**Hand-over note: pallet-carrying AGV**

The customer is an integrator that builds automated vehicles into the warehouses it delivers. It wants a low, driverless vehicle that drives under a pallet on a stand, lifts it, carries it and sets it down. Volume is 200 a year.

**Load and stands**
- Pallets are 1,200 x 1,000 mm and 600 kg with load, centred, with the centre of gravity up to 1,000 mm above the floor when carried.
- The pallet's underside rests at 500 mm. The stand's legs leave 900 mm clear, and the vehicle enters along the 1,200 mm side.
- At least 20 mm of air going in, and at least 20 mm of lift above the stand, within 3 s.
- No longer than the pallet, and at most 250 kg.

**Driving**
- 1.5 m/s loaded, on dry indoor concrete with steps up to 5 mm.
- All stands face the same way. Cross aisles are 1,400 mm wide, and the pallet must keep its heading while the vehicle turns there.
- At open packing stations it turns the pallet a quarter within 3 s.
- Position comes from printed floor codes, 1,000 to 1,200 mm apart.

**Power and safety**
- 48 V, eight hours' work per charge.
- Existing docks touch the rear on the centreline, at 75 and 101 mm above the floor, with up to 100 N.
- IP20. ISO 3691-4 applies. People ahead must be detected, contact at either end must stop it, and a stop control must be in reach from both sides.

We have sheet-metal, welding, machining and assembly shops, and regular suppliers for castings, forgings, extrusions, plastics, rubber, gears, heat treatment, coatings and electronics.

---

**What the brief comes down to**

The vehicle's parts come to about 230 kg, so 830 kg rolls, or 8,140 N. About 85 kg of lifting frame and carrier rises with the pallet, so the lift raises 685 kg, or 6,720 N. The pallet's diagonal is 1,562 mm, so it cannot turn in a 1,400 mm aisle. The vehicle has to turn beneath it.

**1. Keeping grip under a load that changes more than threefold**

Two driven wheels at mid-length let the vehicle turn on the spot, and four swivel castors carry the rest. With six rigid wheels, a dip would leave a driven wheel hanging. Sprung wheels would need about 2,200 N of downforce for the loaded vehicle, but the empty one weighs only 2,260 N, so its castors would carry next to nothing.

So each driven wheel shares a rocker with a front castor. The pivot lies 200 mm ahead of the wheel and 150 mm behind the castor's swivel. With the load centred, the driven wheels get about 350/550 x 150/350 = 0.27 of it, whatever it weighs. A wheel on a 5 mm step moves less than 4 mm against the chassis, and the buffers allow 8 mm.

**2. Wheel drives**

- Accelerating at 1 m/s² with 2% rolling resistance takes 830 + 163 = 993 N, or 44.7 N m at each 180 mm wheel. A 750 W servo with a 20:1 planetary reducer is rated at 45 N m there, and 120 N m at peak.
- 1.5 m/s is 159 rpm at the wheel and 3,180 rpm at the motor, whose limit is 3,500.
- The reducer's taper roller bearings carry the wheel directly. The tread is polyurethane moulded on a steel hub.

**3. Braking without pitching**

The chassis would tip about the rocker pivots, 80 mm above the floor. For the payload alone that happens at 9.81 x 200/(1,000 - 80) = 2.1 m/s², and the vehicle's own weight adds some margin. I estimate that the spring brakes slow the loaded vehicle at 2.05 m/s². Their highest torque may exceed the rating, and must be agreed with the supplier. The controller's ramps stay at 1 m/s².

**4. A lift that rests at both ends**

Four synchronised ball screws would do 60 mm, but their brake would hold the load all day and their end positions would depend on control. I choose a crank of 30 mm throw. Half a turn is the whole stroke, and both ends are dead centres. Stopping 5° off costs 30 x (1 - cos 5°) = 0.1 mm.

The crank's rod swings the rear bell crank, two tie rods make the front one follow, and four links raise the lift plate.

- Mid-stroke torque is about 6,720 x 0.030 = 202 N m, before friction. The 200:1 reducer is rated at 260.
- At 3,000 motor rpm the half turn takes 2 s.
- The links keep the plate level. Two 22 mm rods take the side forces, each in one short bush so that they don't fight the links.
- Stops on the guides stand 2 mm beyond each end of the stroke, so the crank never drives into them.

**5. Turning the pallet**

A slewing bearing with outer teeth sits on the lift plate and rises with it. A pallet with 600 kg spread evenly has 600 x (1.2² + 1.0²)/12 = 122 kg m². At 1.5 rad/s² that takes 183 N m, against 250 rated. With a top speed of 60°/s, a quarter turn takes 1.5 + 0.7 = 2.2 s.

A 400 W servo drives through 50:1 and a 6:1 gear pair. Nothing on the carrier is wired, so it turns endlessly without a slip ring.

**6. Reaching 500 mm from a low body**

The shell ends at 256 mm and the raised carrier plate at 348 mm. A taller body would fill the gap with weight. Two closed sheet-steel beams, 830 mm long, do it instead. Their tops stand at 470 mm lowered and 530 mm raised.

If the pallet bears only on the beams' ends, each end takes 1,470 N, 290 mm beyond the deck below. The two 2.5 mm side sheets alone then see 427 N m / 26,700 mm³ = 16 MPa. The deck is 8 mm S355 and reaches under both walls of each beam.

**7. Body, sensing and power**

- The chassis is welded from laser-cut plate, with 6 mm side walls. At 200 a year a casting would need patterns, and each change to a cable way would alter them.
- The shell is vacuum-formed ABS with 3° of draft. An apron under the lift plate closes the raised gap to 5 mm.
- The floor camera looks down through the exact middle, so it keeps its code while the vehicle turns. This also rules out a central lift column.
- A safety scanner looks through the front slot, with an obstacle sensor below it. Contact edges wrap both ends, and a stop button is sunk into each side. A third edge runs round the shell's top, under the carrier, and guards hands.
- A stop removes drive torque and drops all four brakes. The battery stays connected to take the braking energy.
- The battery holds 48 x 30 = 1,440 Wh. A shift at an assumed mean of 140 W takes 1,120 Wh. Rolling loaded at 1.5 m/s alone takes 245 W, so the buyer must give the duty cycle.

**8. Cables**

The harness runs along both side walls. Three loops feed the lift frame and two feed each rocker, through windows edged with rubber where they pass a plate.

**Making**

- Plate and sheet: laser-cut, bent or rolled, and mostly welded and powder coated. Pivot and guide bores are reamed after welding, so that heat cannot pull them out of line.
- Pins, axles and guide rods: 42CrMo4, hardened and ground, in PTFE-lined bushes that need no grease.
- Crank: milled, keyed and clamped by a slit hub, so that no fitting force goes through the reducer's bearings.
- Pinion: hobbed and hardened.
- Bought: gearmotors, slewing bearing, castors, battery, drives, sensors, switches and fasteners.

**Assembly and service**

1. Weld, ream and coat the chassis. Fit guide bushes, rear castors, camera and lift drive.
2. Build each rocker with its castor and gearmotor, and pin it in.
3. Pin the lift linkage together, lower it in and catch it with four stub axles.
4. Fit wheels, power gear, sensors, control tray and harness.
5. Hang the lift frame on a hoist, insert the guide rods from above and pin the links from the sides.
6. Fit battery, edges and shell, then deck and carrier. Calibrate, and test the stops and a full-load lift.

To reach the battery, the carrier, deck and shell come off. That is the price of a low body.

**Check against the brief**

| Target | Verdict |
|---|---|
| 600 kg, centre of gravity at 1,000 mm | Drives sized for it; braking to be tested |
| 20 mm of air, 20 mm of lift | Met: 30 and 30 mm |
| 900 mm between legs | Met: 776 mm over the contact edges |
| Length up to 1,200 mm | Met: 1,020 mm |
| Mass up to 250 kg | About 230 kg for the parts as drawn; to be weighed |
| Lift within 3 s | 2 s at full speed; ramps to be tested |
| 1.5 m/s | Met by motor speed |
| 5 mm steps | Travel met. Missed from rest: two loaded castors need 0.63 x 2,960 = 1,870 N to climb, a friction of 0.85. Larger castors or a run-up to be worked out; grip to be tested |
| Turning in 1,400 mm, pallet heading kept | Space met: body sweeps 1,136 mm; holding the heading to be tested |
| Quarter turn within 3 s | 2.2 s calculated; to be tested |
| Floor codes | Camera fitted; reading, and course between codes, to be tested |
| Eight hours at 48 V | Not shown without the duty cycle; to be tested |
| Dock heights and 100 N | Heights met; strength met, with 100 x 38/46 = 83 MPa beside the S355 bracket's window; the contacts lie 19 mm inside the contact edge's front, so the buyer must confirm that the dock reaches in that far, and docking is to be tested |
| IP20, ISO 3691-4 | IP20 to be tested. ISO 3691-4 not met until the rear scanner and detection all round are fitted; then to be tested |
| Detection ahead, contact stop at both ends, stop controls on both sides | Fitted; stopping distances and reach to the buttons under a pallet to be tested. Contact above the edges is missed when loaded |

**Weak spots, open or to be changed**

- Full acceleration needs a friction coefficient of at least 993/2,200 = 0.45, and more as weight shifts to the rear. Dust or water will cost grip. If the wheels slip on the buyer's floor, the ramp must be lowered.
- The chassis rests on two pivots and two rear castors. A twisted floor can unload one corner; how far has to be worked out from the floor's flatness.
- A load centred too far forward uses up the pitching margin, so the largest offset is to be calculated.
- No scanner looks backward, so the safety controller must hold reversing to 0.3 m/s. Braking from there takes 0.3²/(2 x 2.05) = 22 mm plus the reaction time, so the 25 mm edge must be deeper or the speed lower. A carried pallet also reaches 90 mm beyond the contact edges at each end, so it can touch someone before they do. Before release, a second safety scanner must look to the rear, and tests must show that the fields at both ends stop the vehicle before the pallet reaches anyone; room for it near the dock contacts has to be found. The model doesn't have it.
- The carrier is 994 mm long and cannot pass between the legs when turned a quarter. It relies on all stands facing one way.
- A turning pallet's corners swing at 0.78 x 1.05 = 0.8 m/s, and no scanner sees the sides. Detection all round must be added before release.
- The gap between carrier plate and shell closes from 88 to 28 mm on lowering, and to 20 mm under the deck's arms. The risk assessment must cover hands there. A pressure-sensitive edge, 20 mm high, therefore runs round the shell's top and stops the lift; it sits on the shell, as the carrier has no wiring. The carrier's rims stand on top of its plate, because below it they would leave 10 mm, too little for the edge. The controller lowers the lift only with the carrier in line with the body, where the plate covers the whole edge. The plate comes down at up to 47 mm/s, so how hard it still presses after the edge trips is to be tested. A trapped hand keeps the edge pressed and so the drives off. While the reset button is held, the safety controller therefore frees the lift drive alone, and the controller raises the plate off the hand; this too is to be tested.

design.py (build123d, millimetres) builds the pieces and their assembly, and ends with product, the parts list, where each made piece names the folder of its shop programs. Its other words: bodies: what moves as one, the first standing still; joins: how the copies of a body hold; joints: a tree, each at 0 in the pose drawn; stops: copies that meet at the end of a range; loops: pins that close a linkage; couples: gears, screws, belts and cables; rolls: how it runs on the floor; cables: drawn only; order: each copy with the way it comes from, and how far; show: about six seconds of the product at work; along: threaded on before the wire is fixed; carries: the load of its use; yearly: how many are made in a year; spec: the ratings, loads, sizes and flows of such a product; drives: what moves each axis; tools: tool points with their payload. Part 1 of 4:

FILE: design.py
"""Under-ride pallet lifting AGV, 600 kg: two driven wheels on rockers, a crank lift and a turntable with a two-beam carrier.
The front is +x."""

import functools
import math

from build123d import *


LEFT, RIGHT = 1, -1
SIDES = ENDS = (1, -1)  # left then right; front then rear
BASE = (Align.CENTER, Align.CENTER, Align.MIN)
HANG = (Align.CENTER, Align.CENTER, Align.MAX)
CLEAR = {3: 3.4, 4: 4.5, 5: 5.5, 6: 6.6, 8: 9, 10: 11}  # ISO 273 medium
PITCH = {3: 0.5, 4: 0.7, 5: 0.8, 6: 1, 8: 1.25, 10: 1.5}
LEAD_IN, ROOT_R, CENTRE_DEPTH = 0.5, 0.5, 3.5
EDGE_BREAK = 0.4  # on the cut edges of sheet and plate that a hand meets; where the router cuts it, it isn't drawn
PRESS = 0.04  # a steel pin in its seat
SEAT = 0.5  # how deep a bearing's seat is faced into rolled plate
CLINCH_HOLE = {3: 4.2, 4: 5.4, 5: 6.4}  # for self-clinching standoffs and nuts
PLAY = 0.04  # comes off each pin that runs in a lined bush (f7)

# Shell
SHELL_HALF_L, SHELL_HALF_W, SHELL_BOTTOM, SHELL_TOP, SHELL_T = 500, 378, 52, 256, 4
SHELL_END_R, SHELL_CORNER_R, SHOULDER_R = 950, 42, 62
DRAFT = 3
WINDOW_X, WINDOW_TOP, WINDOW_R = 408, 180, 8
ARCH_R, ARCH_Z, FLARE_R, FLARE_H, FLARE_SLOPE = 100, 95, 116, 3, 22  # over the tyre there is room for its travel and a squeezed buffer
OPENING_GAP = 5  # to the lift's apron: less than a fingertip
SHELL_SCREW_X, SHELL_SCREW_Z, BOSS_D = 336, 73, 16
STOP_X, STOP_Z = {LEFT: 214, RIGHT: 278}, 194
WELL_HOLE, WELL_BORE, WELL_RIM_D, WELL_RIM_T, WELL_DEPTH, WELL_FLOOR, STOP_HOLE = 50, 45, 55, 1, 26, 3, 22.3
STOP_NOTCH = (3.2, 24.1)  # IEC 60947-5-1, against turning: its width, and the size over hole and notch
WELL_D = WELL_HOLE - 0.4
SAW_D, SAW_Y = 100, SHELL_HALF_W + 12  # the saw that opens the sides behind the panel and the screen
PANEL_X, PANEL_Z, PANEL, PANEL_CUT, PANEL_T = -190, 95, (116, 40), (95, 30), 2
PANEL_HOLES = [(i * 53.5, j * 14) for i in ENDS for j in SIDES]
SOCKET_U, SOCKET_HOLE, SWITCH_U, SWITCH_CUT, RESET_U, RESET_HOLE = -35, 16.2, -1, (30, 22), 34, 19.2
SCREEN_X, SCREEN_Z, SCREEN, SCREEN_CUT = -189, 165, (138, 88), (114, 76)
SCREEN_HOLES = [(i * 65, j * 32) for i in ENDS for j in SIDES]
SIDE_OPENINGS = [(RIGHT, PANEL_X, PANEL_Z, PANEL_CUT, PANEL_HOLES), (LEFT, SCREEN_X, SCREEN_Z, SCREEN_CUT, SCREEN_HOLES)]
AERIAL_RISE, AERIAL_D, AERIAL_L, AERIAL_HOLE = 35, 15, 20, 8.2  # it ends well inside the rear bumper

# Skirts, lamps and bumpers
FLOOR_Z, FLOOR_T = 24, 5
FLOOR_TOP = FLOOR_Z + FLOOR_T
SKIRT_INSET, SKIRT_T, SKIRT_CORNER_R, SKIRT_FLAT, SKIRT_END_X = 15, 2.5, 38, 26, 102  # the shell's inside clears the skirts' tops by 3.5
SKIRT_STEPS = [(SKIRT_END_X, 51), (320, 86), (372, 188)]  # from this x on it stands so high
SLOT_Z, SLOT_HALF_ANGLE = (108, 148), 17.5
LENS_T, LENS_WRAP, LENS_Z, LENS_R = 10, 38, (52, 178), 14
LAMP_Z, LAMP_WINDOW, LAMP_BOARD, LAMP_HOLE_PITCH, BOARD_T, STANDOFF = 116, (14, 84), (22, 112), 100, 1.6, 8
BUMPER_H, BUMPER_W, BUMPER_LEAD_X = 22, 25, 126
TOP_EDGE, TOP_EDGE_Y, TOP_EDGE_R, TOP_EDGE_CORNER_R = (22, 20), 325, 878, 40  # width and height; it lies on the flat of the shell's top, outside the deck's sweep
TOP_EDGE_LEADS = [(x, TOP_EDGE[0] / 2 - TOP_EDGE_Y) for x in (303, 333)]
EYE_X, EYE_Z, EYE = 469, 81, (50, 28, 20)
CHARGE_Z, CHARGE_BLOCK, CHARGE_X = 88, (110, 56, 28), -462
CONTACT, CONTACT_R, CONTACT_GAP, CONTACT_V, CONTACT_SCREW_U = (96, 20, 5), 4, 0.3, 13, 22
BLOCK_SCREW_U, BLOCK_HOLE, POST_D, POST_HOLE, POST_COLLAR = 46, 18, 8, 8.2, (12, 6)
RESCUE_Z, INLET_Y, INLET_D, RELEASE_Y, RELEASE_D = 140, 185, 22, 228, 19  # hand charger's socket and brake release, left in the rear skirt

# Wheels
WHEEL_D, WHEEL_W, WHEEL_Y, TREAD, DISH, DISH_R = 180, 50, 324, 7.5, 20, (68, 58)
AXLE_Z = WHEEL_D / 2
TYRE_SIDE = (14, 3)  # the tyre laps over both edges of the rim: height and thickness
WASHER_D, WASHER_BORE, WASHER_T = 34, 8.5, 4
END_HOLE = 17  # depth of the M8 hole for a washer's screw

# Chassis
PLATE_T = 6
WALL_Y, WALL_TOP, WALL_X, TAIL_X = 240, 190, (-280, 250), -404  # the lift's apron comes down to 4 above the walls
WALL_OUT = WALL_Y + PLATE_T
NOTCH_X, NOTCH_Z = 52, 33
WALL_WINDOW, LOOP_WINDOW, TRAY_WINDOW = ((-128, 160), 46, 36, 12), ((125, 150), 160, 40, 15), ((314, 22), 80, 30, 12)  # cable ways: centre, width, height, radius
BULKHEAD_X, BULKHEAD_TOP, BULKHEAD_STEP, LOW_TOP = 230, 226, (195, 208), 70
REAR_BULKHEAD_Y = (-166, 124)
GUIDE_RIB_W = (36, 20)  # at the guide and at the wall
MIDDLE_X, MIDDLE_T, MIDDLE_TOP = -54, 5, 150
MOUNT_Y, MOUNT_T, MOUNT_TOP = 112, 10, 162
RIB_X, RIB_T, RIB_NOTCH_Y, RIB_NOTCH_TOP = 152, 8, (296, 315), 43
BRIDGE_X, BRIDGE_Z, BRIDGE_T, BRIDGE_W = 100, 151, 4, 50
BRIDGE_HOLES = [(i * x, z) for i in ENDS for x in (66, 89) for z in (166, 182)]
PAD_D, PAD_T, PAD_Y = 20, 8, 275
HOOK_X, HOOK_Z, HOOK, HOOK_DROP = (-262, 205), 180, (20, 36, 2), 26
WHEEL_WELL, CASTOR_WELL_D, CAMERA_WELL_D, GUIDE_WELL_D = (200, 292), 140, 70, 36
FLOOR_CORNER_R = 2  # where a wheel well meets the floor's edge

# Rockers and castors
# The chassis stands on the rear castors and the rockers' pivots. With 600 kg centred 1080 above the floor it would pitch at 2.5 m/s2;
# the brakes give 2.05, and the controller's ramps 1. The drive wheels keep three tenths of the weight.
PIVOT, ROCKER_Y, ROCKER_T, ROCKER_TOP, WHEEL_TRAVEL = (200, 80), 300, 12, 135, 8
ROCKER_JIG_HOLES = [(72, 68), (262, 112)]  # hold the plate on the mill, and hang it for coating
TUBE_D, TUBE_BORE, BUSH_OD, BUSH_L, BUSH_FLANGE, BUSH_WALL = 40, 20, 23, 21.5, 30, 1.5
END_GAP = BUSH_WALL + 0.5  # a tube's end to the plate beside it
EAR_Y, EAR_R = 318, 30
AXLE_D, AXLE_FLANGE_D, AXLE_FLANGE_T, AXLE_PCD = 20, 50, 6, 37
ROCKER_PIN_L = EAR_Y + PLATE_T - WALL_Y
STUB_SEAT_D, STUB_PAD_T, STUB_PROUD = 25, 6, 2  # the stubs' shoulders stand proud of the walls, so machined faces set the bell cranks' end play
STUB_Y, STUB_SEAT_L = WALL_OUT + STUB_PAD_T, STUB_PAD_T + PLATE_T + STUB_PROUD
STUB_L = STUB_SEAT_L + BUSH_L + 1.5
CASTOR_X, CASTOR_Y, CASTOR_H, CASTOR_D, CASTOR_TRAIL = 350, 243, 92, 65, 22
CASTOR_PLATE, SEAT_T = (84, 74, 10), 8
SEAT_L = CASTOR_PLATE[0] + 6
CASTOR_HOLES = [(i * 31, j * 26) for i in ENDS for j in SIDES]
CASTOR_RIB_W, CASTOR_RIB_TOP = (156, 92), CASTOR_H + SEAT_T + 6  # widths at the floor and at the top, which stands above the seat for the weld
CASTOR_ARCH_W, CASTOR_ARCH_TOP, CASTOR_ARCH_R = 116, 74, 25  # the castor swivels through the rib

# Gearmotors. Motor: flange, length, pilot, bolt circle, screw, shaft, shaft length
MOTOR_750, MOTOR_400 = (80, 155, 70, 90, 6, 19, 35), (60, 145, 50, 70, 5, 14, 30)
# Reducer: body, length, pilot, bolt circle, screw, screws, shaft, shoulder at, shaft length
WHEEL_REDUCER, LIFT_REDUCER, TURN_REDUCER = (90, 95, 55, 74, 8, 8, 25, 24, 29), (120, 135, 70, 100, 10, 6, 32, 12, 45), (62, 120, 50, 70, 6, 4, 16, 14, 25)
WHEEL_KEY, CRANK_KEY, PINION_KEY = (8, 7, 25, 4), (10, 8, 45, 5), (5, 5, 25, 3)  # DIN 6885: width, height, length, depth in the shaft
WHEEL_RATIO, LIFT_RATIO, TURN_RATIO = 20, 200, 50
TURN_INPUT_Z, TURN_INPUT_X = -88, 52

# Lift
STROKE, ARM_REACH, ARM_HUB_R, EYE_R = 60, 75, 30, 16
TIE_ARM_L, TIE_UP = 54, 100
SHAFT_X, SHAFT_Z = (100, -260), 125
LINK_Y, TIE_Y, ROD_Y, FORK_GAP, BAR_T, BAR_W, LINK_L = 221, {LEFT: 144, RIGHT: 184}, 179, 13, 12, 22, 85
FORK_W = FORK_GAP + 2 * PLATE_T
PIN_D, PIN_HEAD, PIN_GROOVE, PIN_BUSH_OD = 16, (22, 3), (15.2, 1.1), 18  # groove to DIN 471
PIN_SEAT = 5.5  # the seat under a pin's head is tight in its fork, so the pin turns in the bush
CRANK, THROW, CRANK_R, CRANK_LOBE_R, CRANK_PIN_D, CRANK_COLLAR_D = (-116, 95), STROKE / 2, 30, 15, 20, 24
PINCH_REACH, PINCH_Y, PINCH_PITCH, PINCH_DEPTH, SLIT = 40, -29, 21, 52, 2  # the crank's slit boss and its two screws
PINCH_ROOT_R, PINCH_CORNER_R = 9, (3, 12)  # the corner beside the screws' heads, and the one beyond their tips
BALL, BALL_SEAT = (20, 35, 16, 12), 34.98  # GE20UK-2RS: bore, outside, inner width, outer width; its seat is M7
LUG, LUG_HEAD, LUG_SLOT, LUG_SCREW_X = (45, FORK_W, 65), (45, 25), 34, 13  # the head's width and height
GUIDE_X, GUIDE_D, GUIDE_BUSH, GUIDE_BLOCK = 210, 22, (25, 32, 20), (40, 40, 58)  # the bush: outside, flange, length
GUIDE_HEAD, GUIDE_HOLE, GUIDE_FLOAT = (50, 8), 7, 0.5  # the rear rod finds its own place within the float, and is screwed down last
GUIDE_HOLES = [(i * 13, j * 13) for i in ENDS for j in SIDES]
LIFT_Z, LIFT_T, LIFT_HALF_W, LIFT_CORNER_X, LIFT_HALF_L, LIFT_END_Y, LIFT_R, LIFT_BORE = 289, 10, 255, 216, 248, 190, 6, 200
LIFT_TOP = LIFT_Z + LIFT_T
APRON_T, APRON_H = 2, 35  # raised, it still dips into the shell
OVERTRAVEL = 2  # the guides' stops stand so far beyond the dead centres, so that the crank never drives into them
GUIDE_Z = LIFT_Z - STROKE - OVERTRAVEL - BUSH_WALL - GUIDE_BLOCK[2] / 2
GUIDE_FOOT = GUIDE_Z - GUIDE_BLOCK[2] / 2 - OVERTRAVEL
GUIDE_L = LIFT_TOP - GUIDE_FOOT
TIE_HOLES = [(x, 150) for x in (186, 208)]  # for the ties that hold the three cable loops under the lift plate
SWITCH_X, SWITCH_Z = GUIDE_X + WASHER_D / 2 + 1.5, [GUIDE_FOOT - WASHER_T / 2 - down for down in (2.5, STROKE)]  # they see the front rod's end washer

ARM_L = math.hypot(ARM_REACH, THROW)
ARM_UP = math.degrees(math.atan2(THROW, ARM_REACH))
LUG_X = [x + ARM_REACH for x in SHAFT_X]
LOWER_PIN_Z = SHAFT_Z + THROW
UPPER_PIN_Z = LOWER_PIN_Z + LINK_L
TIE_X, TIE_Z = [x + TIE_ARM_L * math.cos(math.radians(TIE_UP)) for x in SHAFT_X], SHAFT_Z + TIE_ARM_L * math.sin(math.radians(TIE_UP))
# The chord that the rod's small end travels points at the crank, so both ends of the stroke are dead centres.
SPAN = math.dist(CRANK, (SHAFT_X[1], SHAFT_Z))
ROD_L = math.sqrt(SPAN**2 - ARM_REACH**2)
ROD_ANGLE = math.degrees(math.atan2(SHAFT_Z - CRANK[1], SHAFT_X[1] - CRANK[0]) - math.asin(ARM_REACH / SPAN))
BIG_END, SMALL_END = [(CRANK[0] + r * math.cos(math.radians(ROD_ANGLE)), CRANK[1] + r * math.sin(math.radians(ROD_ANGLE))) for r in (THROW, THROW + ROD_L)]

# Turntable
TURNED = 31
MODULE, RING_TEETH, PINION_TEETH, PINION_W, PINION_ANGLE = 3, 108, 18, 26, -35.5
RING_THINNED, PINION_THINNED = 0.08, 0.25  # off each tooth; together the backlash
RING_BORE, RING_SPLIT, RING_H, RING_STEP, INNER_PCD, OUTER_PCD, RING_SCREWS = 224, 266, 38, 5, 244, 292, 8
CENTRES = MODULE * (RING_TEETH + PINION_TEETH) / 2
RING_Z, RING_SEAT_D = LIFT_TOP - SEAT, (272, 322)  # the seats on the lift plate and under the deck
DECK_Z, DECK_T, DECK_R, DECK_BORE, DECK_ARMS = RING_Z + RING_H - SEAT, 8, 188, 200, (250, 560)  # the arms reach under both walls of each beam
ZERO_R, ZERO_ANGLE, FLAG_H = 255, 67, 8  # the zero switch sees a screw's head under the deck
GUARD_R, GUARD_LEG, GUARD_T, GUARD_H = 44, 25, 2, 34

# Carrier
CARRIER_Z, CARRIER_T, CARRIER_HALF_W, CARRIER_HALF_L, CARRIER_END_R = DECK_Z + DECK_T, 4, 338, 497, 565
CARRIER_TOP = CARRIER_Z + CARRIER_T
RIM_T, RIM_H = 3, 18  # the rims stand on the plate, which leaves room for the shell's top edge below it
RIM_BREAK = 0.3  # the end rims' free edge, broken by hand
CARRIER_HOLES = [(i * x, y) for i in ENDS for x, y in ((170, 0), (130, 110), (130, -110))]
BEAM_Y, BEAM_L, BEAM_W, BEAM_H, BEAM_T, BEAM_BEND_R = 205, 830, 136, 179, 2.5, 3
BEAM_LIP, BEAM_RIB_X = 22, 140
CAP = (840, 138, 3)

# Electrics
SHEET_T, BEND_R = 2.5, 2.5
BATTERY, BATTERY_X = (140, 320, 172), -362
BATTERY_Z = FLOOR_TOP + SHEET_T
BATTERY_TOP = BATTERY_Z + BATTERY[2]
CRADLE_W, CRADLE_HOLES = 230, [(i * 42, j * 90) for i in ENDS for j in SIDES]
CLAMP_X, CLAMP_Y, CLAMP_T = BATTERY_X + BATTERY[0] / 2 + 19, (-50, 0, 50), 4
FOAM, FOAM_SQUEEZE, BATTERY_STOP, BATTERY_GAP = (30, 120, 6), 2, (70, 30), 1.5
CLAMP_Z = BATTERY_TOP + FOAM[2] - FOAM_SQUEEZE
DRIVE, DRIVE_PITCH, DRIVE_Z, DRIVE_X, LIFT_DRIVE_Y, TURN_DRIVE_Y = (140, 90, 34), 130, 80, -160, -95, 105
GEAR_X, GEAR_Z, GEAR_PITCH, BUS_Z, BUS_PITCH = -CASTOR_X, 146, 68, 150, 84  # fuse and contactor stand upright between the rear castors' screws
CAMERA_Z, CAMERA_HOLES, CAMERA_BRACKET_Z = 138, [(0, j * 16) for j in SIDES], 112
SCANNER_X, SCANNER_Z, SCANNER, SCANNER_HOLES = 402, 66, (60, 60, 86), [(j * 20, 86) for j in SIDES]
RECESS_T, RECESS_TOP, RECESS_HOLES = 3, 166, [(j * 46, z) for j in SIDES for z in (126, 152)]
SCANNER_FEET, EYE_FEET, CHARGE_FEET = [[(x, j * y) for j in SIDES] for x, y in ((381, 45), (447, 22), (-446, 46))]
TRAY_Z, TRAY_T, TRAY_HALF_W = 175, 3, 185
TRAY_TOP = TRAY_Z + TRAY_T
TRAY_BACK_HOLES, TRAY_FRONT_HOLES = [(y, 198) for y in (-130, 0, 130)], [(383, j * 20) for j in SIDES]
CONTROLLER, CONTROLLER_AT, CONTROLLER_PITCH = (130, 110, 46), (320, 118), 118
SAFETY, SAFETY_AT, SAFETY_PITCH = (130, 68, 60), (320, -146), 118
BOARD, BOARD_AT, BOARD_R, BOARD_HOLE = (120, 90), (314, -46), 2, 3.2
BOARD_HOLES = [(i * 55, j * 40) for i in (1, 0, -1) for j in SIDES]
SUPPLY_PLUG, CONTROLLER_PLUG, SAFETY_PLUG, COIL_PLUG = (-52, 0), (53, 0), (42, -37), (-42, -37)
LAMP_PLUGS, SENSOR_PLUGS = [(x, -37) for x in (28, 14, -14, -28)], [(x, 37) for x in (-38, -18, 18, 38)]
CONVERTER, CONVERTER_AT, CONVERTER_PITCH = (130, 76, 38), (300, -105), 118
SPEAKER_AT, SPEAKER_HOLES = (330, 60), [(i * 26, j * 26) for i in ENDS for j in SIDES]

# The skirt's plan: an end arc, a flat for the lamp, a corner, a side.
ARC_X, SKIRT_R, SKIRT_HALF_W = SHELL_HALF_L - SHELL_END_R, SHELL_END_R - SKIRT_INSET, SHELL_HALF_W - SKIRT_INSET
CORNER_Y = SKIRT_HALF_W - SKIRT_CORNER_R
CORNER_REACH = math.hypot(SKIRT_R - SKIRT_CORNER_R, SKIRT_FLAT)
CORNER_X = ARC_X + math.sqrt(CORNER_REACH**2 - CORNER_Y**2)
FLAT_ANGLE = math.degrees(math.asin(CORNER_Y / CORNER_REACH) - math.asin(SKIRT_FLAT / CORNER_REACH))


def polar(r, angle, centre=(0, 0)):
    return (centre[0] + r * math.cos(math.radians(angle)), centre[1] + r * math.sin(math.radians(angle)))


def circle_of(pcd, count, first=None, centre=(0, 0)):
    return [polar(pcd / 2, (180 / count if first is None else first) + k * 360 / count, centre) for k in range(count)]


def pair(centre, pitch, along_x=True):
    return [(centre[0] + i * pitch / 2 * along_x, centre[1] + i * pitch / 2 * (not along_x)) for i in ENDS]


def about(centre, points):
    return [(centre[0] + u, centre[1] + v) for u, v in points]


def facing(point, z_dir, x_dir=None):
    return Plane(origin=point, z_dir=z_dir, x_dir=x_dir).location


def on_side(side, x, z, out=0):
    """On the shell's drafted side: z points out of it, y up along it."""
    lean = math.radians(DRAFT)
    return facing((x, side * (SHELL_HALF_W - (z - SHELL_BOTTOM) * math.tan(lean)), z), (0, side * math.cos(lean), math.sin(lean)), (-side, 0, 0)) * Pos(0, 0, out)


def on_flat(end, side, z, out=0):
    """In the middle of a skirt's lamp flat: z points out of it, y up."""
    (x, y), (nx, ny) = polar(SKIRT_R + out, FLAT_ANGLE, (ARC_X, 0)), polar(1, FLAT_ANGLE)
    x, y = polar(SKIRT_FLAT / 2, FLAT_ANGLE + 90, (x, y))
    return facing((end * x, side * y, z), (end * nx, side * ny, 0), (-side * ny, end * nx, 0))


def on_arc(y, z):
    """On the front skirt's arc: z points out of it, y up."""
    angle = math.degrees(math.asin(y / SKIRT_R))
    return facing((*polar(SKIRT_R, angle, (ARC_X, 0)), z), (*polar(1, angle), 0), (*polar(1, angle + 90), 0))


PINION_AT, ZERO_AT = polar(CENTRES, PINION_ANGLE), polar(ZERO_R, ZERO_ANGLE)
SHOULDER_Z = SHELL_TOP - SHOULDER_R
SHOULDER_X = SHELL_HALF_L - (SHOULDER_Z - SHELL_BOTTOM) * math.tan(math.radians(DRAFT)) - SHOULDER_R / math.cos(math.radians(DRAFT))
AERIAL_X, AERIAL_Z = polar(SHOULDER_R, 180 - AERIAL_RISE, (-SHOULDER_X, SHOULDER_Z))
AERIAL_AT = facing((AERIAL_X, 0, AERIAL_Z), (-math.cos(math.radians(AERIAL_RISE)), 0, math.sin(math.radians(AERIAL_RISE))), (0, 1, 0))
BOSS_L = (SHELL_HALF_W - (SHELL_SCREW_Z - SHELL_BOTTOM) * math.tan(math.radians(DRAFT)) - SKIRT_HALF_W) / math.cos(math.radians(DRAFT)) - SHELL_T


# ---------------------------------------------------------------- features that many pieces share


def drilled(points, d):
    """Holes in the sketch that is being drawn."""
    with Locations(*points):
        Circle(d / 2, mode=Mode.SUBTRACT)


def window(at, w, h, r):
    with Locations(at):
        RectangleRounded(w, h, r, mode=Mode.SUBTRACT)


def round_edges(part, d):
    return [e for e in part.edges().filter_by(GeomType.CIRCLE) if e.is_closed and abs(e.radius - d / 2) < 1e-4]


def round_root(part, d, z):
    fillet([e for e in round_edges(part, d) if abs(e.arc_center.Z - z) < 1e-4], ROOT_R)


def countersunk(points, z, size):
    """Seats for ISO 10642 heads in the face at z; at 0 that is the underside."""
    with Locations(*[facing((x, y, z), (0, 0, 1 if z else -1)) for x, y in points]):
        CounterSinkHole(CLEAR[size] / 2, 1.12 * size, counter_sink_angle=90)


def folded(points, t, r):
    """The section of a folded sheet, from the corners of its middle line."""
    with BuildSketch(mode=Mode.PRIVATE) as section:
        with BuildLine():
            FilletPolyline(*points, radius=r + t / 2)
            offset(amount=t / 2, kind=Kind.ARC, side=Side.BOTH)
        make_face()
        for tip, before in ((points[0], points[1]), (points[-1], points[-2])):
            with Locations(Location((*tip, 0), math.degrees(math.atan2(tip[1] - before[1], tip[0] - before[0])))):
                Rectangle(t, 1.2 * t, align=(Align.MIN, Align.CENTER), mode=Mode.SUBTRACT)
    return section.sketch


def lever(length, r0, r1):
    """Two round ends and the lines that touch both."""
    lean = math.degrees(math.asin((r0 - r1) / length))
    with BuildSketch(mode=Mode.PRIVATE) as outline:
        with BuildLine():
            a, b = [[polar(r, j * (90 - lean), (x, 0)) for j in SIDES] for x, r in ((0, r0), (length, r1))]
            ThreePointArc(a[0], (-r0, 0), a[1])
            Line(a[1], b[1])
            ThreePointArc(b[1], (length + r1, 0), b[0])
            Line(b[0], a[0])
        make_face()
    return outline.sketch


def turned(profile):
    """Revolves (radius, z) corners about z, in the part that is being built."""
    with BuildSketch(Plane.XZ) as half:
        Polygon(*profile, align=None)
    revolve(half.sketch, Axis.Z)


def gear_outline(teeth, thinned):
    """Involute spur teeth, 20 degrees, the first centred on x."""
    pitch, pressure = MODULE * teeth / 2, math.radians(20)
    base, root, tip = pitch * math.cos(pressure), pitch - 1.25 * MODULE, pitch + MODULE
    involute = lambda r: math.tan(a := math.acos(min(base / r, 1))) - a
    half = lambda r: math.degrees((math.pi * MODULE / 2 - thinned) / (2 * pitch) + involute(pitch) - involute(r))
    start = max(base, root)
    radii = [start + (tip - start) * f for f in ((0, 0.5, 1) if base < root else (0, 0.12, 0.35, 0.65, 1))]
    edges = []
    for k in range(teeth):
        mid, step = k * 360 / teeth, 360 / teeth
        for way in (-1, 1):
            flank = [polar(r, mid + way * half(r)) for r in radii]
            edges += [Edge.make_three_point_arc(*flank[i : i + 3]) for i in range(0, len(flank) - 2, 2)]
            if start > root:
                edges.append(Edge.make_line(polar(root, mid + way * half(root)), flank[0]))
        edges.append(Edge.make_three_point_arc(*[polar(tip, mid + way * half(tip)) for way in (-1, 0, 1)]))
        edges.append(Edge.make_three_point_arc(polar(root, mid + half(root)), polar(root, mid + step / 2), polar(root, mid + step - half(root))))
    return Face(Wire(edges))


def keyway_reach(bore, key):
    return bore / 2 + key[1] - key[3] + 0.3


def keyway(bore, key, length):
    """A broached keyway toward +x, in the part that is being built."""
    Box(keyway_reach(bore, key), key[0], length, align=(Align.MIN, Align.CENTER, Align.MIN), mode=Mode.SUBTRACT)


# ---------------------------------------------------------------- shell and what it carries


def lift_plan(grow=0):
    with BuildSketch(mode=Mode.PRIVATE) as plan:
        side = [(LIFT_HALF_L, LIFT_END_Y), (LIFT_CORNER_X, LIFT_HALF_W), (-LIFT_CORNER_X, LIFT_HALF_W), (-LIFT_HALF_L, LIFT_END_Y)]
        Polygon(*[(j * x, j * y) for j in SIDES for x, y in side], align=None)
        fillet(plan.vertices(), LIFT_R)
        if grow:
            offset(amount=grow)
    return plan.sketch


def arch(radius):
    """Round over the axle and open downward."""
    with BuildSketch(mode=Mode.PRIVATE) as outline:
        with Locations((0, -ARCH_Z)):
            SlotCenterToCenter(2 * ARCH_Z, 2 * radius, rotation=90)
    return outline.sketch


def saw_travel(z, cut):
    """How far the saw runs along the side to leave this opening at its narrowest."""
    inside = SAW_Y - SHELL_HALF_W + (z + cut[1] / 2 - SHELL_BOTTOM) * math.tan(math.radians(DRAFT)) + SHELL_T
    return math.ceil(cut[0] - 2 * math.sqrt(SAW_D**2 / 4 - inside**2))


@functools.cache
def shell_body(inset=0, bottom=SHELL_BOTTOM):
    """Drafted sides and bowed ends, with shoulders that fall away to both ends and a flare round each wheel."""
    lean, top = math.radians(DRAFT), SHELL_TOP - inset
    less = lambda z: inset / math.cos(lean) + (z - SHELL_BOTTOM) * math.tan(lean)
    with BuildPart(mode=Mode.PRIVATE) as body:
        with BuildSketch(Plane.YZ):
            Polygon(*[(j * (SHELL_HALF_W - less(z)), z) for j, z in ((-1, bottom), (1, bottom), (1, top), (-1, top))], align=None)
        extrude(amount=SHELL_END_R, both=True)
        for i in ENDS:
            with Locations((i * ARC_X, 0, 0)):
                Cone(SHELL_END_R - less(0), SHELL_END_R - less(2 * top), 2 * top, rotation=(0, 0, 90 + 90 * i), align=BASE, mode=Mode.INTERSECT)
        fillet(body.edges().group_by(Axis.Z)[-1].filter_by(GeomType.CIRCLE), SHOULDER_R - inset)
        fillet([e for e in body.edges() if abs(e.center().Y) > SHELL_HALF_W - 30 and e.center().Z > bottom + 1], SHELL_CORNER_R - inset)
        foot, run = FLARE_R - inset * math.tan(math.radians(FLARE_SLOPE / 2)), 1 / math.tan(math.radians(FLARE_SLOPE))
        for side in SIDES:
            loft([(on_side(side, 0, ARCH_Z, h - inset) * arch(foot - h * run)).face() for h in (-1, FLARE_H)], ruled=True)
        split(bisect_by=Plane.XY.offset(bottom))
    return body.part


def make_shell():
    with BuildPart() as shell:
        add(shell_body())
        add(shell_body(SHELL_T, FLOOR_TOP), mode=Mode.SUBTRACT)
        extrude(Pos(0, 0, SHELL_TOP) * lift_plan(OPENING_GAP), 2 * SHELL_T, both=True, mode=Mode.SUBTRACT)
        with BuildSketch(Plane.XZ):
            with Locations((-SHELL_HALF_L, 0), (SHELL_HALF_L, 0)):
                RectangleRounded(2 * (SHELL_HALF_L - WINDOW_X), 2 * WINDOW_TOP, WINDOW_R)
            add(Pos(0, ARCH_Z) * arch(ARCH_R))
        extrude(amount=SAW_Y, both=True, mode=Mode.SUBTRACT)
        for side in SIDES:
            with Locations(on_side(side, STOP_X[side], STOP_Z)):
                Cylinder(WELL_HOLE / 2, 4 * SHELL_T, mode=Mode.SUBTRACT)
            with Locations(*[on_side(side, i * SHELL_SCREW_X, SHELL_SCREW_Z) for i in ENDS]):
                Cylinder(CLEAR[6] / 2, 4 * SHELL_T, mode=Mode.SUBTRACT)  # wide, so that the shell can grow with heat
        for side, x, z, cut, holes in SIDE_OPENINGS:
            with BuildSketch(Plane.XY.offset(z)):
                with Locations((x, side * SAW_Y)):
                    SlotCenterToCenter(saw_travel(z, cut), SAW_D)
            extrude(amount=cut[1] / 2, both=True, mode=Mode.SUBTRACT)
            with Locations(*[on_side(side, x, z) * Pos(u, v) for u, v in holes]):
                Cylinder(CLEAR[3] / 2, 4 * SHELL_T, mode=Mode.SUBTRACT)
        with Locations(AERIAL_AT):
            Cylinder(AERIAL_HOLE / 2, 4 * SHELL_T, mode=Mode.SUBTRACT)
        with Locations(*[(x, y, SHELL_TOP) for x, y in TOP_EDGE_LEADS]):
            Cylinder(4, 4 * SHELL_T, mode=Mode.SUBTRACT)
    return shell.part


def make_stop_well():
    """Sinks a stop button inside the bumpers' outline; latched, its head still stands 10 above the rim, for the fingers that twist it free."""
    with BuildPart() as well:
        floor, r = -WELL_DEPTH, WELL_D / 2
        turned([(STOP_HOLE / 2, floor), (r - LEAD_IN, floor), (r, floor + LEAD_IN), (r, 0), (WELL_RIM_D / 2, 0), (WELL_RIM_D / 2, WELL_RIM_T - LEAD_IN), (WELL_RIM_D / 2 - LEAD_IN, WELL_RIM_T),
                (WELL_BORE / 2, WELL_RIM_T), (WELL_BORE / 2, floor + WELL_FLOOR), (STOP_HOLE / 2, floor + WELL_FLOOR)])
        with Locations((0, 0, floor)):
            Box(STOP_NOTCH[1] - STOP_HOLE / 2, STOP_NOTCH[0], WELL_FLOOR, align=(Align.MIN, Align.CENTER, Align.MIN), mode=Mode.SUBTRACT)
    return well.part


def make_switch_panel():
    with BuildPart() as panel:
        with BuildSketch():
            RectangleRounded(*PANEL, 3)
            drilled(PANEL_HOLES, CLEAR[3])
            drilled([(SOCKET_U, 0)], SOCKET_HOLE)
            drilled([(RESET_U, 0)], RESET_HOLE)
            with Locations((SWITCH_U, 0)):
                Rectangle(*SWITCH_CUT, mode=Mode.SUBTRACT)
        extrude(amount=PANEL_T)
    return panel.part


def lens(hand):
    """Opal green acrylic, flat over the lamp and bent hot round the corner."""
    inner, outer, high = SKIRT_CORNER_R, SKIRT_CORNER_R + LENS_T, LENS_Z[1] - LENS_Z[0]
    with BuildPart(mode=Mode.PRIVATE) as pane:
        with BuildSketch():
            Circle(outer)
            Circle(inner, mode=Mode.SUBTRACT)
            Polygon((0, 0), polar(2 * outer, min(0, hand * LENS_WRAP)), polar(2 * outer, max(0, hand * LENS_WRAP)), align=None, mode=Mode.INTERSECT)
            with Locations((inner + LENS_T / 2, -hand * SKIRT_FLAT / 2)):
                Rectangle(LENS_T, SKIRT_FLAT)
        extrude(amount=high)
        along = lambda s: hand * math.tan(math.radians(LENS_WRAP) + s / (inner + LENS_T / 2))
        corner, sections = [polar(LENS_R, a, (-LENS_R, high - LENS_R)) for a in range(0, 91, 15)], []
        for d in (inner / 2, outer + 2):  # the top corner is cut square to the sheet, so it fans out from the bend's axis
            curve = [Vector(d, d * along(s), z) for s, z in corner]
            rest = [curve[-1], Vector(d, curve[-1].Y, high + 2), Vector(d, d * along(2), high + 2), Vector(d, d * along(2), curve[0].Z), curve[0]]
            sections.append(Face(Wire([Edge.make_spline(curve), *[Edge.make_line(a, b) for a, b in zip(rest, rest[1:])]])))
        loft(sections, ruled=True, mode=Mode.SUBTRACT)
    return pane.part


def make_left_lens():
    return lens(LEFT)


def make_right_lens():
    return lens(RIGHT)


def make_lamp_board():
    with BuildPart() as board:
        with BuildSketch():
            RectangleRounded(*LAMP_BOARD, BOARD_R)
            drilled(pair((0, 0), LAMP_HOLE_PITCH, False), BOARD_HOLE)
        extrude(amount=BOARD_T)
    return board.part


def make_interface_board():
    with BuildPart() as board:
        with BuildSketch():
            RectangleRounded(*BOARD, BOARD_R)
            drilled(BOARD_HOLES, BOARD_HOLE)
        extrude(amount=BOARD_T)
    return board.part


# ---------------------------------------------------------------- welded chassis


def skirt_plan(grow=0):
    arc_end = polar(SKIRT_R + grow, FLAT_ANGLE, (ARC_X, 0))
    corner = [polar(SKIRT_CORNER_R + grow, a, (CORNER_X, CORNER_Y)) for a in (FLAT_ANGLE, 55, 90)]
    with BuildSketch(mode=Mode.PRIVATE) as plan:
        with BuildLine():
            for i in ENDS:
                ThreePointArc((i * arc_end[0], -arc_end[1]), (i * (ARC_X + SKIRT_R + grow), 0), (i * arc_end[0], arc_end[1]))
                Line((-CORNER_X, i * corner[2][1]), (CORNER_X, i * corner[2][1]))
                for j in SIDES:
                    Line(*[(i * x, j * y) for x, y in (arc_end, corner[0])])
                    ThreePointArc(*[(i * x, j * y) for x, y in corner])
        make_face()
    return plan.sketch


def make_floor():
    with BuildPart() as floor:
        with BuildSketch() as plan:
            add(skirt_plan())
            for j in SIDES:
                window((0, j * SHELL_HALF_W), WHEEL_WELL[0], 2 * (SHELL_HALF_W - WHEEL_WELL[1]), 8)
                window((-168, j * 322), 96, 50, 12)  # air to the drives
                window((72, j * 130), 138, 170, 15)
            fillet([plan.vertices().sort_by_distance((i * WHEEL_WELL[0] / 2, j * SKIRT_HALF_W))[0] for i in ENDS for j in SIDES], FLOOR_CORNER_R)
            drilled([(i * CASTOR_X, j * CASTOR_Y) for i in ENDS for j in SIDES], CASTOR_WELL_D)
            drilled([(0, 0)], CAMERA_WELL_D)
            drilled(pair((0, 0), 2 * GUIDE_X), GUIDE_WELL_D)  # the guide rods' end washers go in from below
            drilled([SPEAKER_AT, *circle_of(26, 6, 0, SPEAKER_AT)], 8)
            drilled([*about((BATTERY_X, 0), CRADLE_HOLES), *SCANNER_FEET, *EYE_FEET, *CHARGE_FEET], 5)
            drilled([*about(SPEAKER_AT, SPEAKER_HOLES), *pair(CONVERTER_AT, CONVERTER_PITCH, False)], 4)
        extrude(amount=FLOOR_T)
    return floor.part


def skirt(openings, holes=()):
    """One strip, rolled round an end of the floor. Openings (half angle, z0, z1) and holes (y, z, diameter) are cut square to its arc."""
    with BuildPart(mode=Mode.PRIVATE) as strip:
        with BuildSketch(Plane.XY.offset(FLOOR_TOP)):
            add(skirt_plan())
            add(skirt_plan(-SKIRT_T), mode=Mode.SUBTRACT)
        extrude(amount=SKIRT_STEPS[-1][1] - FLOOR_TOP)
        with BuildSketch(Plane.XZ):
            for x, top in SKIRT_STEPS:
                with Locations((x, 0)):
                    Rectangle(SHELL_HALF_L, top, align=Align.MIN)
        extrude(amount=SHELL_HALF_W, both=True, mode=Mode.INTERSECT)
        for half, z0, z1 in openings:
            with BuildSketch(Plane.XY.offset(z0)):
                Polygon(*[polar(r, a, (ARC_X, 0)) for r, a in ((SKIRT_R - 20, -half), (1.2 * SKIRT_R, -half), (1.2 * SKIRT_R, half), (SKIRT_R - 20, half))], align=None)
            extrude(amount=z1 - z0, mode=Mode.SUBTRACT)
        for y, z, d in holes:
            with Locations(on_arc(y, z)):
                Cylinder(d / 2, 4 * SKIRT_T, mode=Mode.SUBTRACT)
        for side in SIDES:
            with BuildSketch(Plane(on_flat(1, side, LAMP_Z))):
                RectangleRounded(*LAMP_WINDOW, 3)
                with Locations(*pair((0, 0), LAMP_HOLE_PITCH, False)):
                    Circle(CLINCH_HOLE[3] / 2)
            extrude(amount=2 * SKIRT_T, both=True, mode=Mode.SUBTRACT)
            with Locations((BUMPER_LEAD_X, side * SKIRT_HALF_W, FLOOR_TOP + BUMPER_H / 2)):
                Cylinder(4, 4 * SKIRT_T, rotation=(90, 0, 0), mode=Mode.SUBTRACT)  # the bumper's lead
    return strip.part


def skirt_opening(w, h, z):
    return (math.degrees((w / 2 + 1) / SKIRT_R), z - h / 2 - 1, z + h / 2 + 1)


FRONT_OPENINGS = [(SLOT_HALF_ANGLE, *SLOT_Z), skirt_opening(*EYE[:2], EYE_Z)]


def make_front_skirt():
    return skirt(FRONT_OPENINGS)


def make_rear_skirt():
    return skirt([skirt_opening(*CHARGE_BLOCK[:2], CHARGE_Z)], [(-y, RESCUE_Z, d + 0.3) for y, d in ((INLET_Y, INLET_D), (RELEASE_Y, RELEASE_D))])


def make_shell_boss():
    """Takes a shell screw; its foot is sawn to the shell's draft."""
    with BuildPart() as boss:
        Cylinder(BOSS_D / 2, 2 * BOSS_L, align=HANG)
        split(bisect_by=Plane((0, 0, -BOSS_L), z_dir=(0, -math.sin(math.radians(DRAFT)), math.cos(math.radians(DRAFT)))))
        Hole(5 / 2)
    return boss.part


def make_side_wall():
    seat = CASTOR_H + SEAT_T
    with BuildPart() as wall:
        with BuildSketch() as side:
            Polygon((WALL_X[0], FLOOR_TOP), (WALL_X[1], FLOOR_TOP), (WALL_X[1], WALL_TOP), (TAIL_X, WALL_TOP), (TAIL_X, seat), (WALL_X[0], seat), align=None)
            fillet([v for v in side.vertices() if v.Y == WALL_TOP or (v.X, v.Y) == (WALL_X[0], seat)], 12)
            window((0, WALL_TOP), 2 * NOTCH_X, 2 * (WALL_TOP - NOTCH_Z), 25)  # the drive unit drops in here; the bridge that is screwed across is the wall's top chord
            window(*WALL_WINDOW)
            window((DRIVE_X, DRIVE_Z + 6), 96, 72, 15)  # also lets a driver reach the crank pin's screw
            window((186, 140), 72, 50, 15)
            for x, t in ((RIB_X, RIB_T), (BULKHEAD_X, PLATE_T)):
                with Locations((x + t / 2, FLOOR_TOP)):
                    Rectangle(t + 0.4, 2 * (LOW_TOP - FLOOR_TOP), mode=Mode.SUBTRACT)
            drilled([PIVOT], AXLE_D)
            drilled([(x, SHAFT_Z) for x in SHAFT_X], STUB_SEAT_D)
            drilled([p for x in SHAFT_X for p in circle_of(AXLE_PCD, 3, 90, (x, SHAFT_Z))], CLEAR[5])  # room for the tap that runs through a stub's pad
            drilled(BRIDGE_HOLES, 6)
            drilled([*pair((DRIVE_X, DRIVE_Z), DRIVE_PITCH), *pair((GEAR_X, GEAR_Z), GEAR_PITCH, False), *pair((GEAR_X, BUS_Z), BUS_PITCH), *[(x, HOOK_Z) for x in HOOK_X]], 4)
        extrude(amount=PLATE_T)
        chamfer(round_edges(wall, AXLE_D), LEAD_IN)
    return wall.part


def make_stub_pad():
    """Faced, and welded on a wall. The welding jig holds the pads of both walls by these faces."""
    with BuildPart() as pad:
        with BuildSketch():
            Circle(AXLE_FLANGE_D / 2)
            drilled([(0, 0)], STUB_SEAT_D)
            drilled(circle_of(AXLE_PCD, 3, 90), 5)
        extrude(amount=STUB_PAD_T)
        chamfer([e for e in round_edges(pad, STUB_SEAT_D) if e.arc_center.Z > 1], 2 * LEAD_IN)
    return pad.part


def outriggers():
    """Runs through both walls and under the rockers, and carries the rocker ears."""
    with BuildSketch(mode=Mode.PRIVATE) as bar:
        with Locations((0, FLOOR_TOP)):
            Rectangle(2 * (EAR_Y + PLATE_T), LOW_TOP - FLOOR_TOP, align=(Align.CENTER, Align.MIN))
        for j in SIDES:
            window((j * sum(RIB_NOTCH_Y) / 2, LOW_TOP), RIB_NOTCH_Y[1] - RIB_NOTCH_Y[0], 2 * (LOW_TOP - RIB_NOTCH_TOP), 4)
    return bar.sketch


def make_pivot_rib():
    with BuildPart() as rib:
        extrude(outriggers(), RIB_T)
    return rib.part


def make_rocker_ear():
    with BuildPart() as ear:
        with BuildSketch() as side:
            x0, x1, top = RIB_X + RIB_T, BULKHEAD_X, PIVOT[1] + EAR_R
            Polygon((x0, FLOOR_TOP), (x1, FLOOR_TOP), (x1, top), (PIVOT[0] - EAR_R, top), (x0, LOW_TOP), align=None)
            fillet(side.vertices().group_by(Axis.Y)[-1], 20)
            drilled([PIVOT], AXLE_D)
            drilled(circle_of(AXLE_PCD, 3, 90, PIVOT), 5)
        extrude(amount=PLATE_T)
        chamfer(round_edges(ear, AXLE_D), LEAD_IN)
    return ear.part


def make_front_bulkhead():
    y, z = BULKHEAD_STEP
    with BuildPart() as bulkhead:
        with BuildSketch():
            half = [(WALL_Y, FLOOR_TOP), (WALL_Y, WALL_TOP), (y, WALL_TOP), (y - 10, z), (45, BULKHEAD_TOP)]
            Polygon(*half, *[(-u, v) for u, v in half[::-1]], align=None)
            add(outriggers())
            window(*LOOP_WINDOW)  # the cables to the lift frame
            window((-125, 115), 160, 118, 20)
            window((TURN_DRIVE_Y, DRIVE_Z), 96, 60, 15)
            drilled([(0, z) for z in SWITCH_Z], 12)
            drilled(TRAY_BACK_HOLES, 5)
            drilled(pair((TURN_DRIVE_Y, DRIVE_Z), DRIVE_PITCH), 4)
        extrude(amount=PLATE_T)
    return bulkhead.part


def make_guide_rib():
    """Lies behind the front bulkhead, and takes the load's inertia from the front guide to a wall."""
    with BuildPart() as rib:
        with BuildSketch():
            Polygon((0, GUIDE_BLOCK[1] / 2), (0, WALL_Y), (-GUIDE_RIB_W[1], WALL_Y), (-GUIDE_RIB_W[0], GUIDE_BLOCK[1] / 2), align=None)
        extrude(amount=RIB_T / 2, both=True)
    return rib.part


def make_rear_bulkhead():
    y0, y1 = REAR_BULKHEAD_Y
    with BuildPart() as bulkhead:
        with BuildSketch() as face:
            Polygon((-WALL_Y, FLOOR_TOP), (WALL_Y, FLOOR_TOP), (WALL_Y, LOW_TOP), (y1, LOW_TOP), (y1, MOUNT_TOP + 8), (45, BULKHEAD_TOP), (-45, BULKHEAD_TOP), (y0, MIDDLE_TOP - 15), (y0, LOW_TOP), (-WALL_Y, LOW_TOP), align=None)
            fillet([v for v in face.vertices() if v.X in REAR_BULKHEAD_Y], 8)
            window((LIFT_DRIVE_Y, DRIVE_Z), 96, 60, 15)
            drilled(pair((LIFT_DRIVE_Y, DRIVE_Z), DRIVE_PITCH), 4)
        extrude(amount=PLATE_T)
    return bulkhead.part


def make_middle_bulkhead():
    with BuildPart() as bulkhead:
        with BuildSketch():
            with Locations((0, FLOOR_TOP)):
                Rectangle(2 * WALL_Y, MIDDLE_TOP - FLOOR_TOP, align=(Align.CENTER, Align.MIN))
            window((-135, 90), 150, 64, 20)
            drilled(pair((0, CAMERA_BRACKET_Z), 36), 5)
        extrude(amount=MIDDLE_T)
    return bulkhead.part


def make_lift_mount():
    with BuildPart() as mount:
        with BuildSketch():
            Polygon((-BULKHEAD_X, FLOOR_TOP), (MIDDLE_X, FLOOR_TOP), (MIDDLE_X, MOUNT_TOP - 10), (MIDDLE_X - 10, MOUNT_TOP), (-BULKHEAD_X, MOUNT_TOP), align=None)
            drilled([CRANK], LIFT_REDUCER[2])
        extrude(amount=MOUNT_T)
        countersunk(circle_of(LIFT_REDUCER[3], LIFT_REDUCER[5], None, CRANK), 0, LIFT_REDUCER[4])
    return mount.part


def castor_seat(reach):
    with BuildPart(mode=Mode.PRIVATE) as seat:
        with BuildSketch() as plan:
            with Locations((0, -CASTOR_PLATE[1] / 2 - 3)):
                Rectangle(SEAT_L, CASTOR_PLATE[1] / 2 + 3 + reach, align=(Align.CENTER, Align.MIN))
            fillet(plan.vertices().group_by(Axis.Y)[0], 6)
            drilled(CASTOR_HOLES, CLEAR[8])
        extrude(amount=SEAT_T)
    return seat.part


def make_rear_castor_seat():
    return castor_seat(CASTOR_PLATE[1] / 2 + 3)


def make_castor_rib():
    """Stands on the floor against a rear seat's front edge, and takes the swivelled castor's twist and side force off the wall's tail."""
    foot, head = CASTOR_RIB_W
    with BuildPart() as rib:
        with BuildSketch():
            half = [(foot / 2, FLOOR_TOP), (foot / 2, LOW_TOP), (head / 2, CASTOR_RIB_TOP)]
            Polygon(*half, *[(-u, v) for u, v in half[::-1]], align=None)
            window((0, 0), CASTOR_ARCH_W, 2 * CASTOR_ARCH_TOP, CASTOR_ARCH_R)
            with Locations((0, CASTOR_H + SEAT_T)):
                Rectangle(PLATE_T + 0.4, CASTOR_RIB_TOP, align=(Align.CENTER, Align.MIN), mode=Mode.SUBTRACT)
        extrude(amount=PLATE_T)
    return rib.part


def make_wall_bridge():
    """Closes the wall over the drive unit, carries its upper buffer, and is the tray for the harness."""
    t = BRIDGE_T
    with BuildPart() as bridge:
        extrude(Plane.YZ * folded([(t / 2, WALL_TOP), (t / 2, BRIDGE_Z + t / 2), (BRIDGE_W, BRIDGE_Z + t / 2)], t, t), BRIDGE_X, both=True)
        with BuildSketch(Plane.XZ):
            with Locations(*BRIDGE_HOLES):
                Circle(CLEAR[6] / 2)
        extrude(amount=-t, mode=Mode.SUBTRACT)
        with BuildSketch(Plane.XY.offset(BRIDGE_Z)):
            with Locations(*[(i * 60, BRIDGE_W - 12) for i in ENDS]):
                SlotOverall(12, 5)  # for cable ties
        extrude(amount=t, mode=Mode.SUBTRACT)
    return bridge.part


def make_cable_hook():
    wide, deep, t = HOOK
    with BuildPart() as hook:
        extrude(Plane.YZ * folded([(t / 2, 8), (t / 2, -HOOK_DROP), (deep, -HOOK_DROP), (deep, -8)], t, t), wide / 2, both=True)
        Cylinder(CLEAR[4] / 2, 4 * t, rotation=(90, 0, 0), mode=Mode.SUBTRACT)
    return hook.part


# ---------------------------------------------------------------- rockers and wheels


def make_rocker_plate():
    nose, axle = CASTOR_X + CASTOR_PLATE[0] / 2 + 3, (0, AXLE_Z)
    with BuildPart() as plate:
        with BuildSketch() as side:
            Polygon((0, 47), (226, 47), (290, CASTOR_H), (nose, CASTOR_H), (nose, ROCKER_TOP - 14), (nose - 20, ROCKER_TOP), (210, ROCKER_TOP), (120, 96), (76, 96), (30, 130), (0, 130), align=None)
            fillet([v for v in side.vertices() if v.X in (226, 290, 210, 120, 76)], 25)
            with Locations(axle):
                Circle(54)
            drilled([axle], WHEEL_REDUCER[2])
            drilled(circle_of(WHEEL_REDUCER[3], WHEEL_REDUCER[5], None, axle), CLEAR[8])
            drilled([PIVOT], TUBE_D + 0.3)
            drilled(ROCKER_JIG_HOLES, CLEAR[8])
        extrude(amount=ROCKER_T)
    return plate.part


def make_front_castor_seat():
    return castor_seat(ROCKER_Y - CASTOR_Y)


def make_rocker_gusset():
    reach, high = ROCKER_Y - CASTOR_Y + 25, ROCKER_TOP - CASTOR_H - SEAT_T - 4
    with BuildPart() as gusset:
        with BuildSketch():
            Polygon((6, 0), (reach, 0), (reach, 6), (10, high), (0, high), (0, 6), align=None)
        extrude(amount=PLATE_T / 2, both=True)
    return gusset.part


ROCKER_TUBE_L, CRANK_TUBE_L = EAR_Y - WALL_OUT - 2 * END_GAP, 2 * (WALL_Y - STUB_PROUD - END_GAP)


def make_rocker_tube():
    """Thick-walled tube, reamed through for two flanged bushes."""
    with BuildPart() as tube:
        Cylinder(TUBE_D / 2, ROCKER_TUBE_L)
        Hole(BUSH_OD / 2)
        chamfer(round_edges(tube, BUSH_OD), 1)
    return tube.part


def flanged_axle(length, seat_l=0):
    """A journal under a flange; a stub has a wider seat between them, whose shoulder takes the thrust."""
    r, seat, rim = (AXLE_D - PLAY) / 2, (STUB_SEAT_D - PLAY) / 2, AXLE_FLANGE_D / 2
    neck = [(r, -seat_l), (seat - LEAD_IN, -seat_l), (seat, LEAD_IN - seat_l), (seat, 0)] if seat_l else [(r, 0)]
    with BuildPart(mode=Mode.PRIVATE) as axle:
        turned([(0, -length), (r - 1, -length), (r, 1 - length), *neck, (rim, 0), (rim, AXLE_FLANGE_T - LEAD_IN), (rim - LEAD_IN, AXLE_FLANGE_T), (0, AXLE_FLANGE_T)])
        round_root(axle, 2 * r, -seat_l)
        if seat_l:
            round_root(axle, 2 * seat, 0)
        countersunk(circle_of(AXLE_PCD, 3, 90), AXLE_FLANGE_T, 5)
        if length > 3 * AXLE_D:
            with Locations((0, 0, -length)):
                Cone(CENTRE_DEPTH * math.tan(math.radians(30)), 0, CENTRE_DEPTH, align=BASE, mode=Mode.SUBTRACT)  # for the lathe's centre
    return axle.part


def make_rocker_pin():
    return flanged_axle(ROCKER_PIN_L)


def make_stub_axle():
    return flanged_axle(STUB_L, STUB_SEAT_L)


def rim_profile():
    """The face that the tread is bonded to, from the inner side outward."""
    rim, step, side = WHEEL_D / 2 - TREAD, WHEEL_D / 2 - TYRE_SIDE[0], TYRE_SIDE[1]
    return [(step, 0), (step, side), (rim, side), (rim, WHEEL_W - side), (step, WHEEL_W - side), (step, WHEEL_W)]


def make_wheel_hub():
    bore, seat, c = WHEEL_REDUCER[6] / 2, WHEEL_W - DISH, LEAD_IN
    with BuildPart() as hub:
        turned([(bore + c, 0), *rim_profile(), (DISH_R[0], WHEEL_W), (DISH_R[1], seat), (bore + c, seat), (bore, seat - c), (bore, c)])
        keyway(2 * bore, WHEEL_KEY, seat)
    return hub.part

def make_tyre():
    """Polyurethane, 92 Shore A, moulded on the bare, blasted and primed rim."""
    with BuildPart() as tyre:
        turned([(WHEEL_D / 2, 0), (WHEEL_D / 2, WHEEL_W), *rim_profile()[::-1]])
        fillet(round_edges(tyre, WHEEL_D), 3)
    return tyre.part


def make_end_washer():
    with BuildPart() as washer:
        Cylinder(WASHER_D / 2, WASHER_T, align=BASE)
        chamfer(washer.edges().sort_by(Axis.Z)[-1], 1)
        Hole(WASHER_BORE / 2)
    return washer.part


# ---------------------------------------------------------------- lift


def make_crank_tube():
    """Thick-walled tube, reamed at both ends for flanged bushes."""
    with BuildPart() as tube:
        Cylinder(TUBE_D / 2, CRANK_TUBE_L)
        Hole(TUBE_BORE / 2)
        for i in ENDS:
            with Locations(facing((0, 0, i * CRANK_TUBE_L / 2), (0, 0, i))):
                Cylinder(BUSH_OD / 2, BUSH_L + 1.5, align=HANG, mode=Mode.SUBTRACT)
                with Locations((0, 0, -BUSH_L - 1.5)):
                    Cone(TUBE_BORE / 2, BUSH_OD / 2, 0.3 * (BUSH_OD - TUBE_BORE), align=HANG, mode=Mode.SUBTRACT)  # the drill's point
                Cone(BUSH_OD / 2, BUSH_OD / 2 + 1, 1, align=HANG, mode=Mode.SUBTRACT)
    return tube.part


def arm(length):
    with BuildPart(mode=Mode.PRIVATE) as cheek:
        with BuildSketch():
            add(lever(length, ARM_HUB_R, EYE_R))
            drilled([(0, 0)], TUBE_D + 0.3)
            drilled([(length, 0)], PIN_D)
        extrude(amount=PLATE_T / 2, both=True)
        chamfer(round_edges(cheek, PIN_D), LEAD_IN)
    return cheek.part


def make_crank_arm():
    return arm(ARM_L)


def make_tie_arm():
    """Short, so that the tie rods stay under the lift's apron."""
    return arm(TIE_ARM_L)


def eye_bar(length):
    with BuildPart(mode=Mode.PRIVATE) as bar:
        with BuildSketch() as side:
            Rectangle(length, BAR_W, align=(Align.MIN, Align.CENTER))
            with Locations((0, 0), (length, 0)):
                Circle(EYE_R)
            fillet([v for v in side.vertices() if abs(abs(v.Y) - BAR_W / 2) < 1e-6], 15)
            drilled([(0, 0), (length, 0)], PIN_BUSH_OD)
        extrude(amount=BAR_T / 2, both=True)
        chamfer(round_edges(bar, PIN_BUSH_OD), LEAD_IN)
    return bar.part


def make_lift_link():
    return eye_bar(LINK_L)


def make_tie_rod():
    return eye_bar(SHAFT_X[0] - SHAFT_X[1])


def make_connecting_rod():
    with BuildPart() as rod:
        with BuildSketch():
            add(lever(ROD_L, BALL[1] / 2 + 9, EYE_R))
            drilled([(0, 0)], BALL_SEAT)
            drilled([(ROD_L, 0)], PIN_BUSH_OD)
        extrude(amount=BAR_T / 2, both=True)
        chamfer([e for d in (BALL_SEAT, PIN_BUSH_OD) for e in round_edges(rod, d) if e.arc_center.Z > 0], LEAD_IN)
    return rod.part


PIN_GRIP = FORK_W + 1
PIN_L = PIN_GRIP + PIN_GROOVE[1] + 2.5


def make_link_pin():
    r, floor, groove_end = (PIN_D - PLAY) / 2, PIN_GROOVE[0] / 2, PIN_GRIP + PIN_GROOVE[1]
    seat, rim, top = (PIN_D + PRESS) / 2, PIN_HEAD[0] / 2, PIN_HEAD[1]
    with BuildPart() as pin:
        turned([(0, -PIN_L), (r - 0.8, -PIN_L), (r, 0.8 - PIN_L), (r, -groove_end), (floor, -groove_end), (floor, -PIN_GRIP), (r, -PIN_GRIP), (r, -PIN_SEAT - 0.4), (seat, -PIN_SEAT),
                (seat, 0), (rim, 0), (rim, top - LEAD_IN), (rim - LEAD_IN, top), (0, top)])
        round_root(pin, 2 * seat, 0)
    return pin.part


CRANK_T, CRANK_BORE = LIFT_REDUCER[8], LIFT_REDUCER[6]  # H7, on the reducer's h6 shaft
CRANK_COLLAR = ROD_Y - BALL[2] / 2 - MOUNT_Y - LIFT_REDUCER[7] - CRANK_T
CRANK_TOP = CRANK_T + CRANK_COLLAR + BALL[2] - 0.5
PINCH_SEATS = [facing((-CRANK_R, PINCH_Y, (CRANK_T + i * PINCH_PITCH) / 2), (-1, 0, 0)) for i in ENDS]


def crank_web():
    with BuildSketch(mode=Mode.PRIVATE) as web:
        add(Rot(0, 0, 180) * lever(THROW, CRANK_R, CRANK_LOBE_R))
        Rectangle(2 * CRANK_R, PINCH_REACH, align=(Align.CENTER, Align.MAX))
        fillet(web.vertices().sort_by_distance((-CRANK_R, -CRANK_LOBE_R))[0], PINCH_ROOT_R)
        for x, r in zip((-CRANK_R, CRANK_R), PINCH_CORNER_R):
            fillet(web.vertices().sort_by_distance((x, -PINCH_REACH))[0], r)
    return web.sketch


def make_crank():
    """Slides on its keyed shaft, and two screws at 30 N m draw the slit hub shut, so that no fitting force goes through the reducer's bearings.
    Its keyway points along +x and its pin lies opposite."""
    with BuildPart() as crank:
        extrude(crank_web(), CRANK_T, dir=(0, 0, 1))
        with Locations((-THROW, 0, CRANK_T)):
            Cylinder(CRANK_COLLAR_D / 2, CRANK_COLLAR, align=BASE)
            Cylinder(CRANK_PIN_D / 2, CRANK_TOP - CRANK_T, align=BASE)
        Hole(CRANK_BORE / 2)
        chamfer([crank.edges().sort_by(Axis.Z)[-1], *round_edges(crank, CRANK_BORE)], LEAD_IN)
        keyway(LIFT_REDUCER[6], CRANK_KEY, CRANK_T)
        with Locations((-THROW, 0, CRANK_TOP)):
            Hole(8 / 2, END_HOLE)
        with Locations(facing((0, 0, CRANK_T / 2), (1, 0, 0))):
            Cylinder(8 / 2, CRANK_R + 1, align=BASE, mode=Mode.SUBTRACT)
        with Locations(*PINCH_SEATS):
            Cylinder(CLEAR[8] / 2, CRANK_R, align=HANG, mode=Mode.SUBTRACT)
            Cylinder(8 / 2, PINCH_DEPTH, align=HANG, mode=Mode.SUBTRACT)
        Box(SLIT, PINCH_REACH, CRANK_T, align=(Align.CENTER, Align.MAX, Align.MIN), mode=Mode.SUBTRACT)
    return crank.part
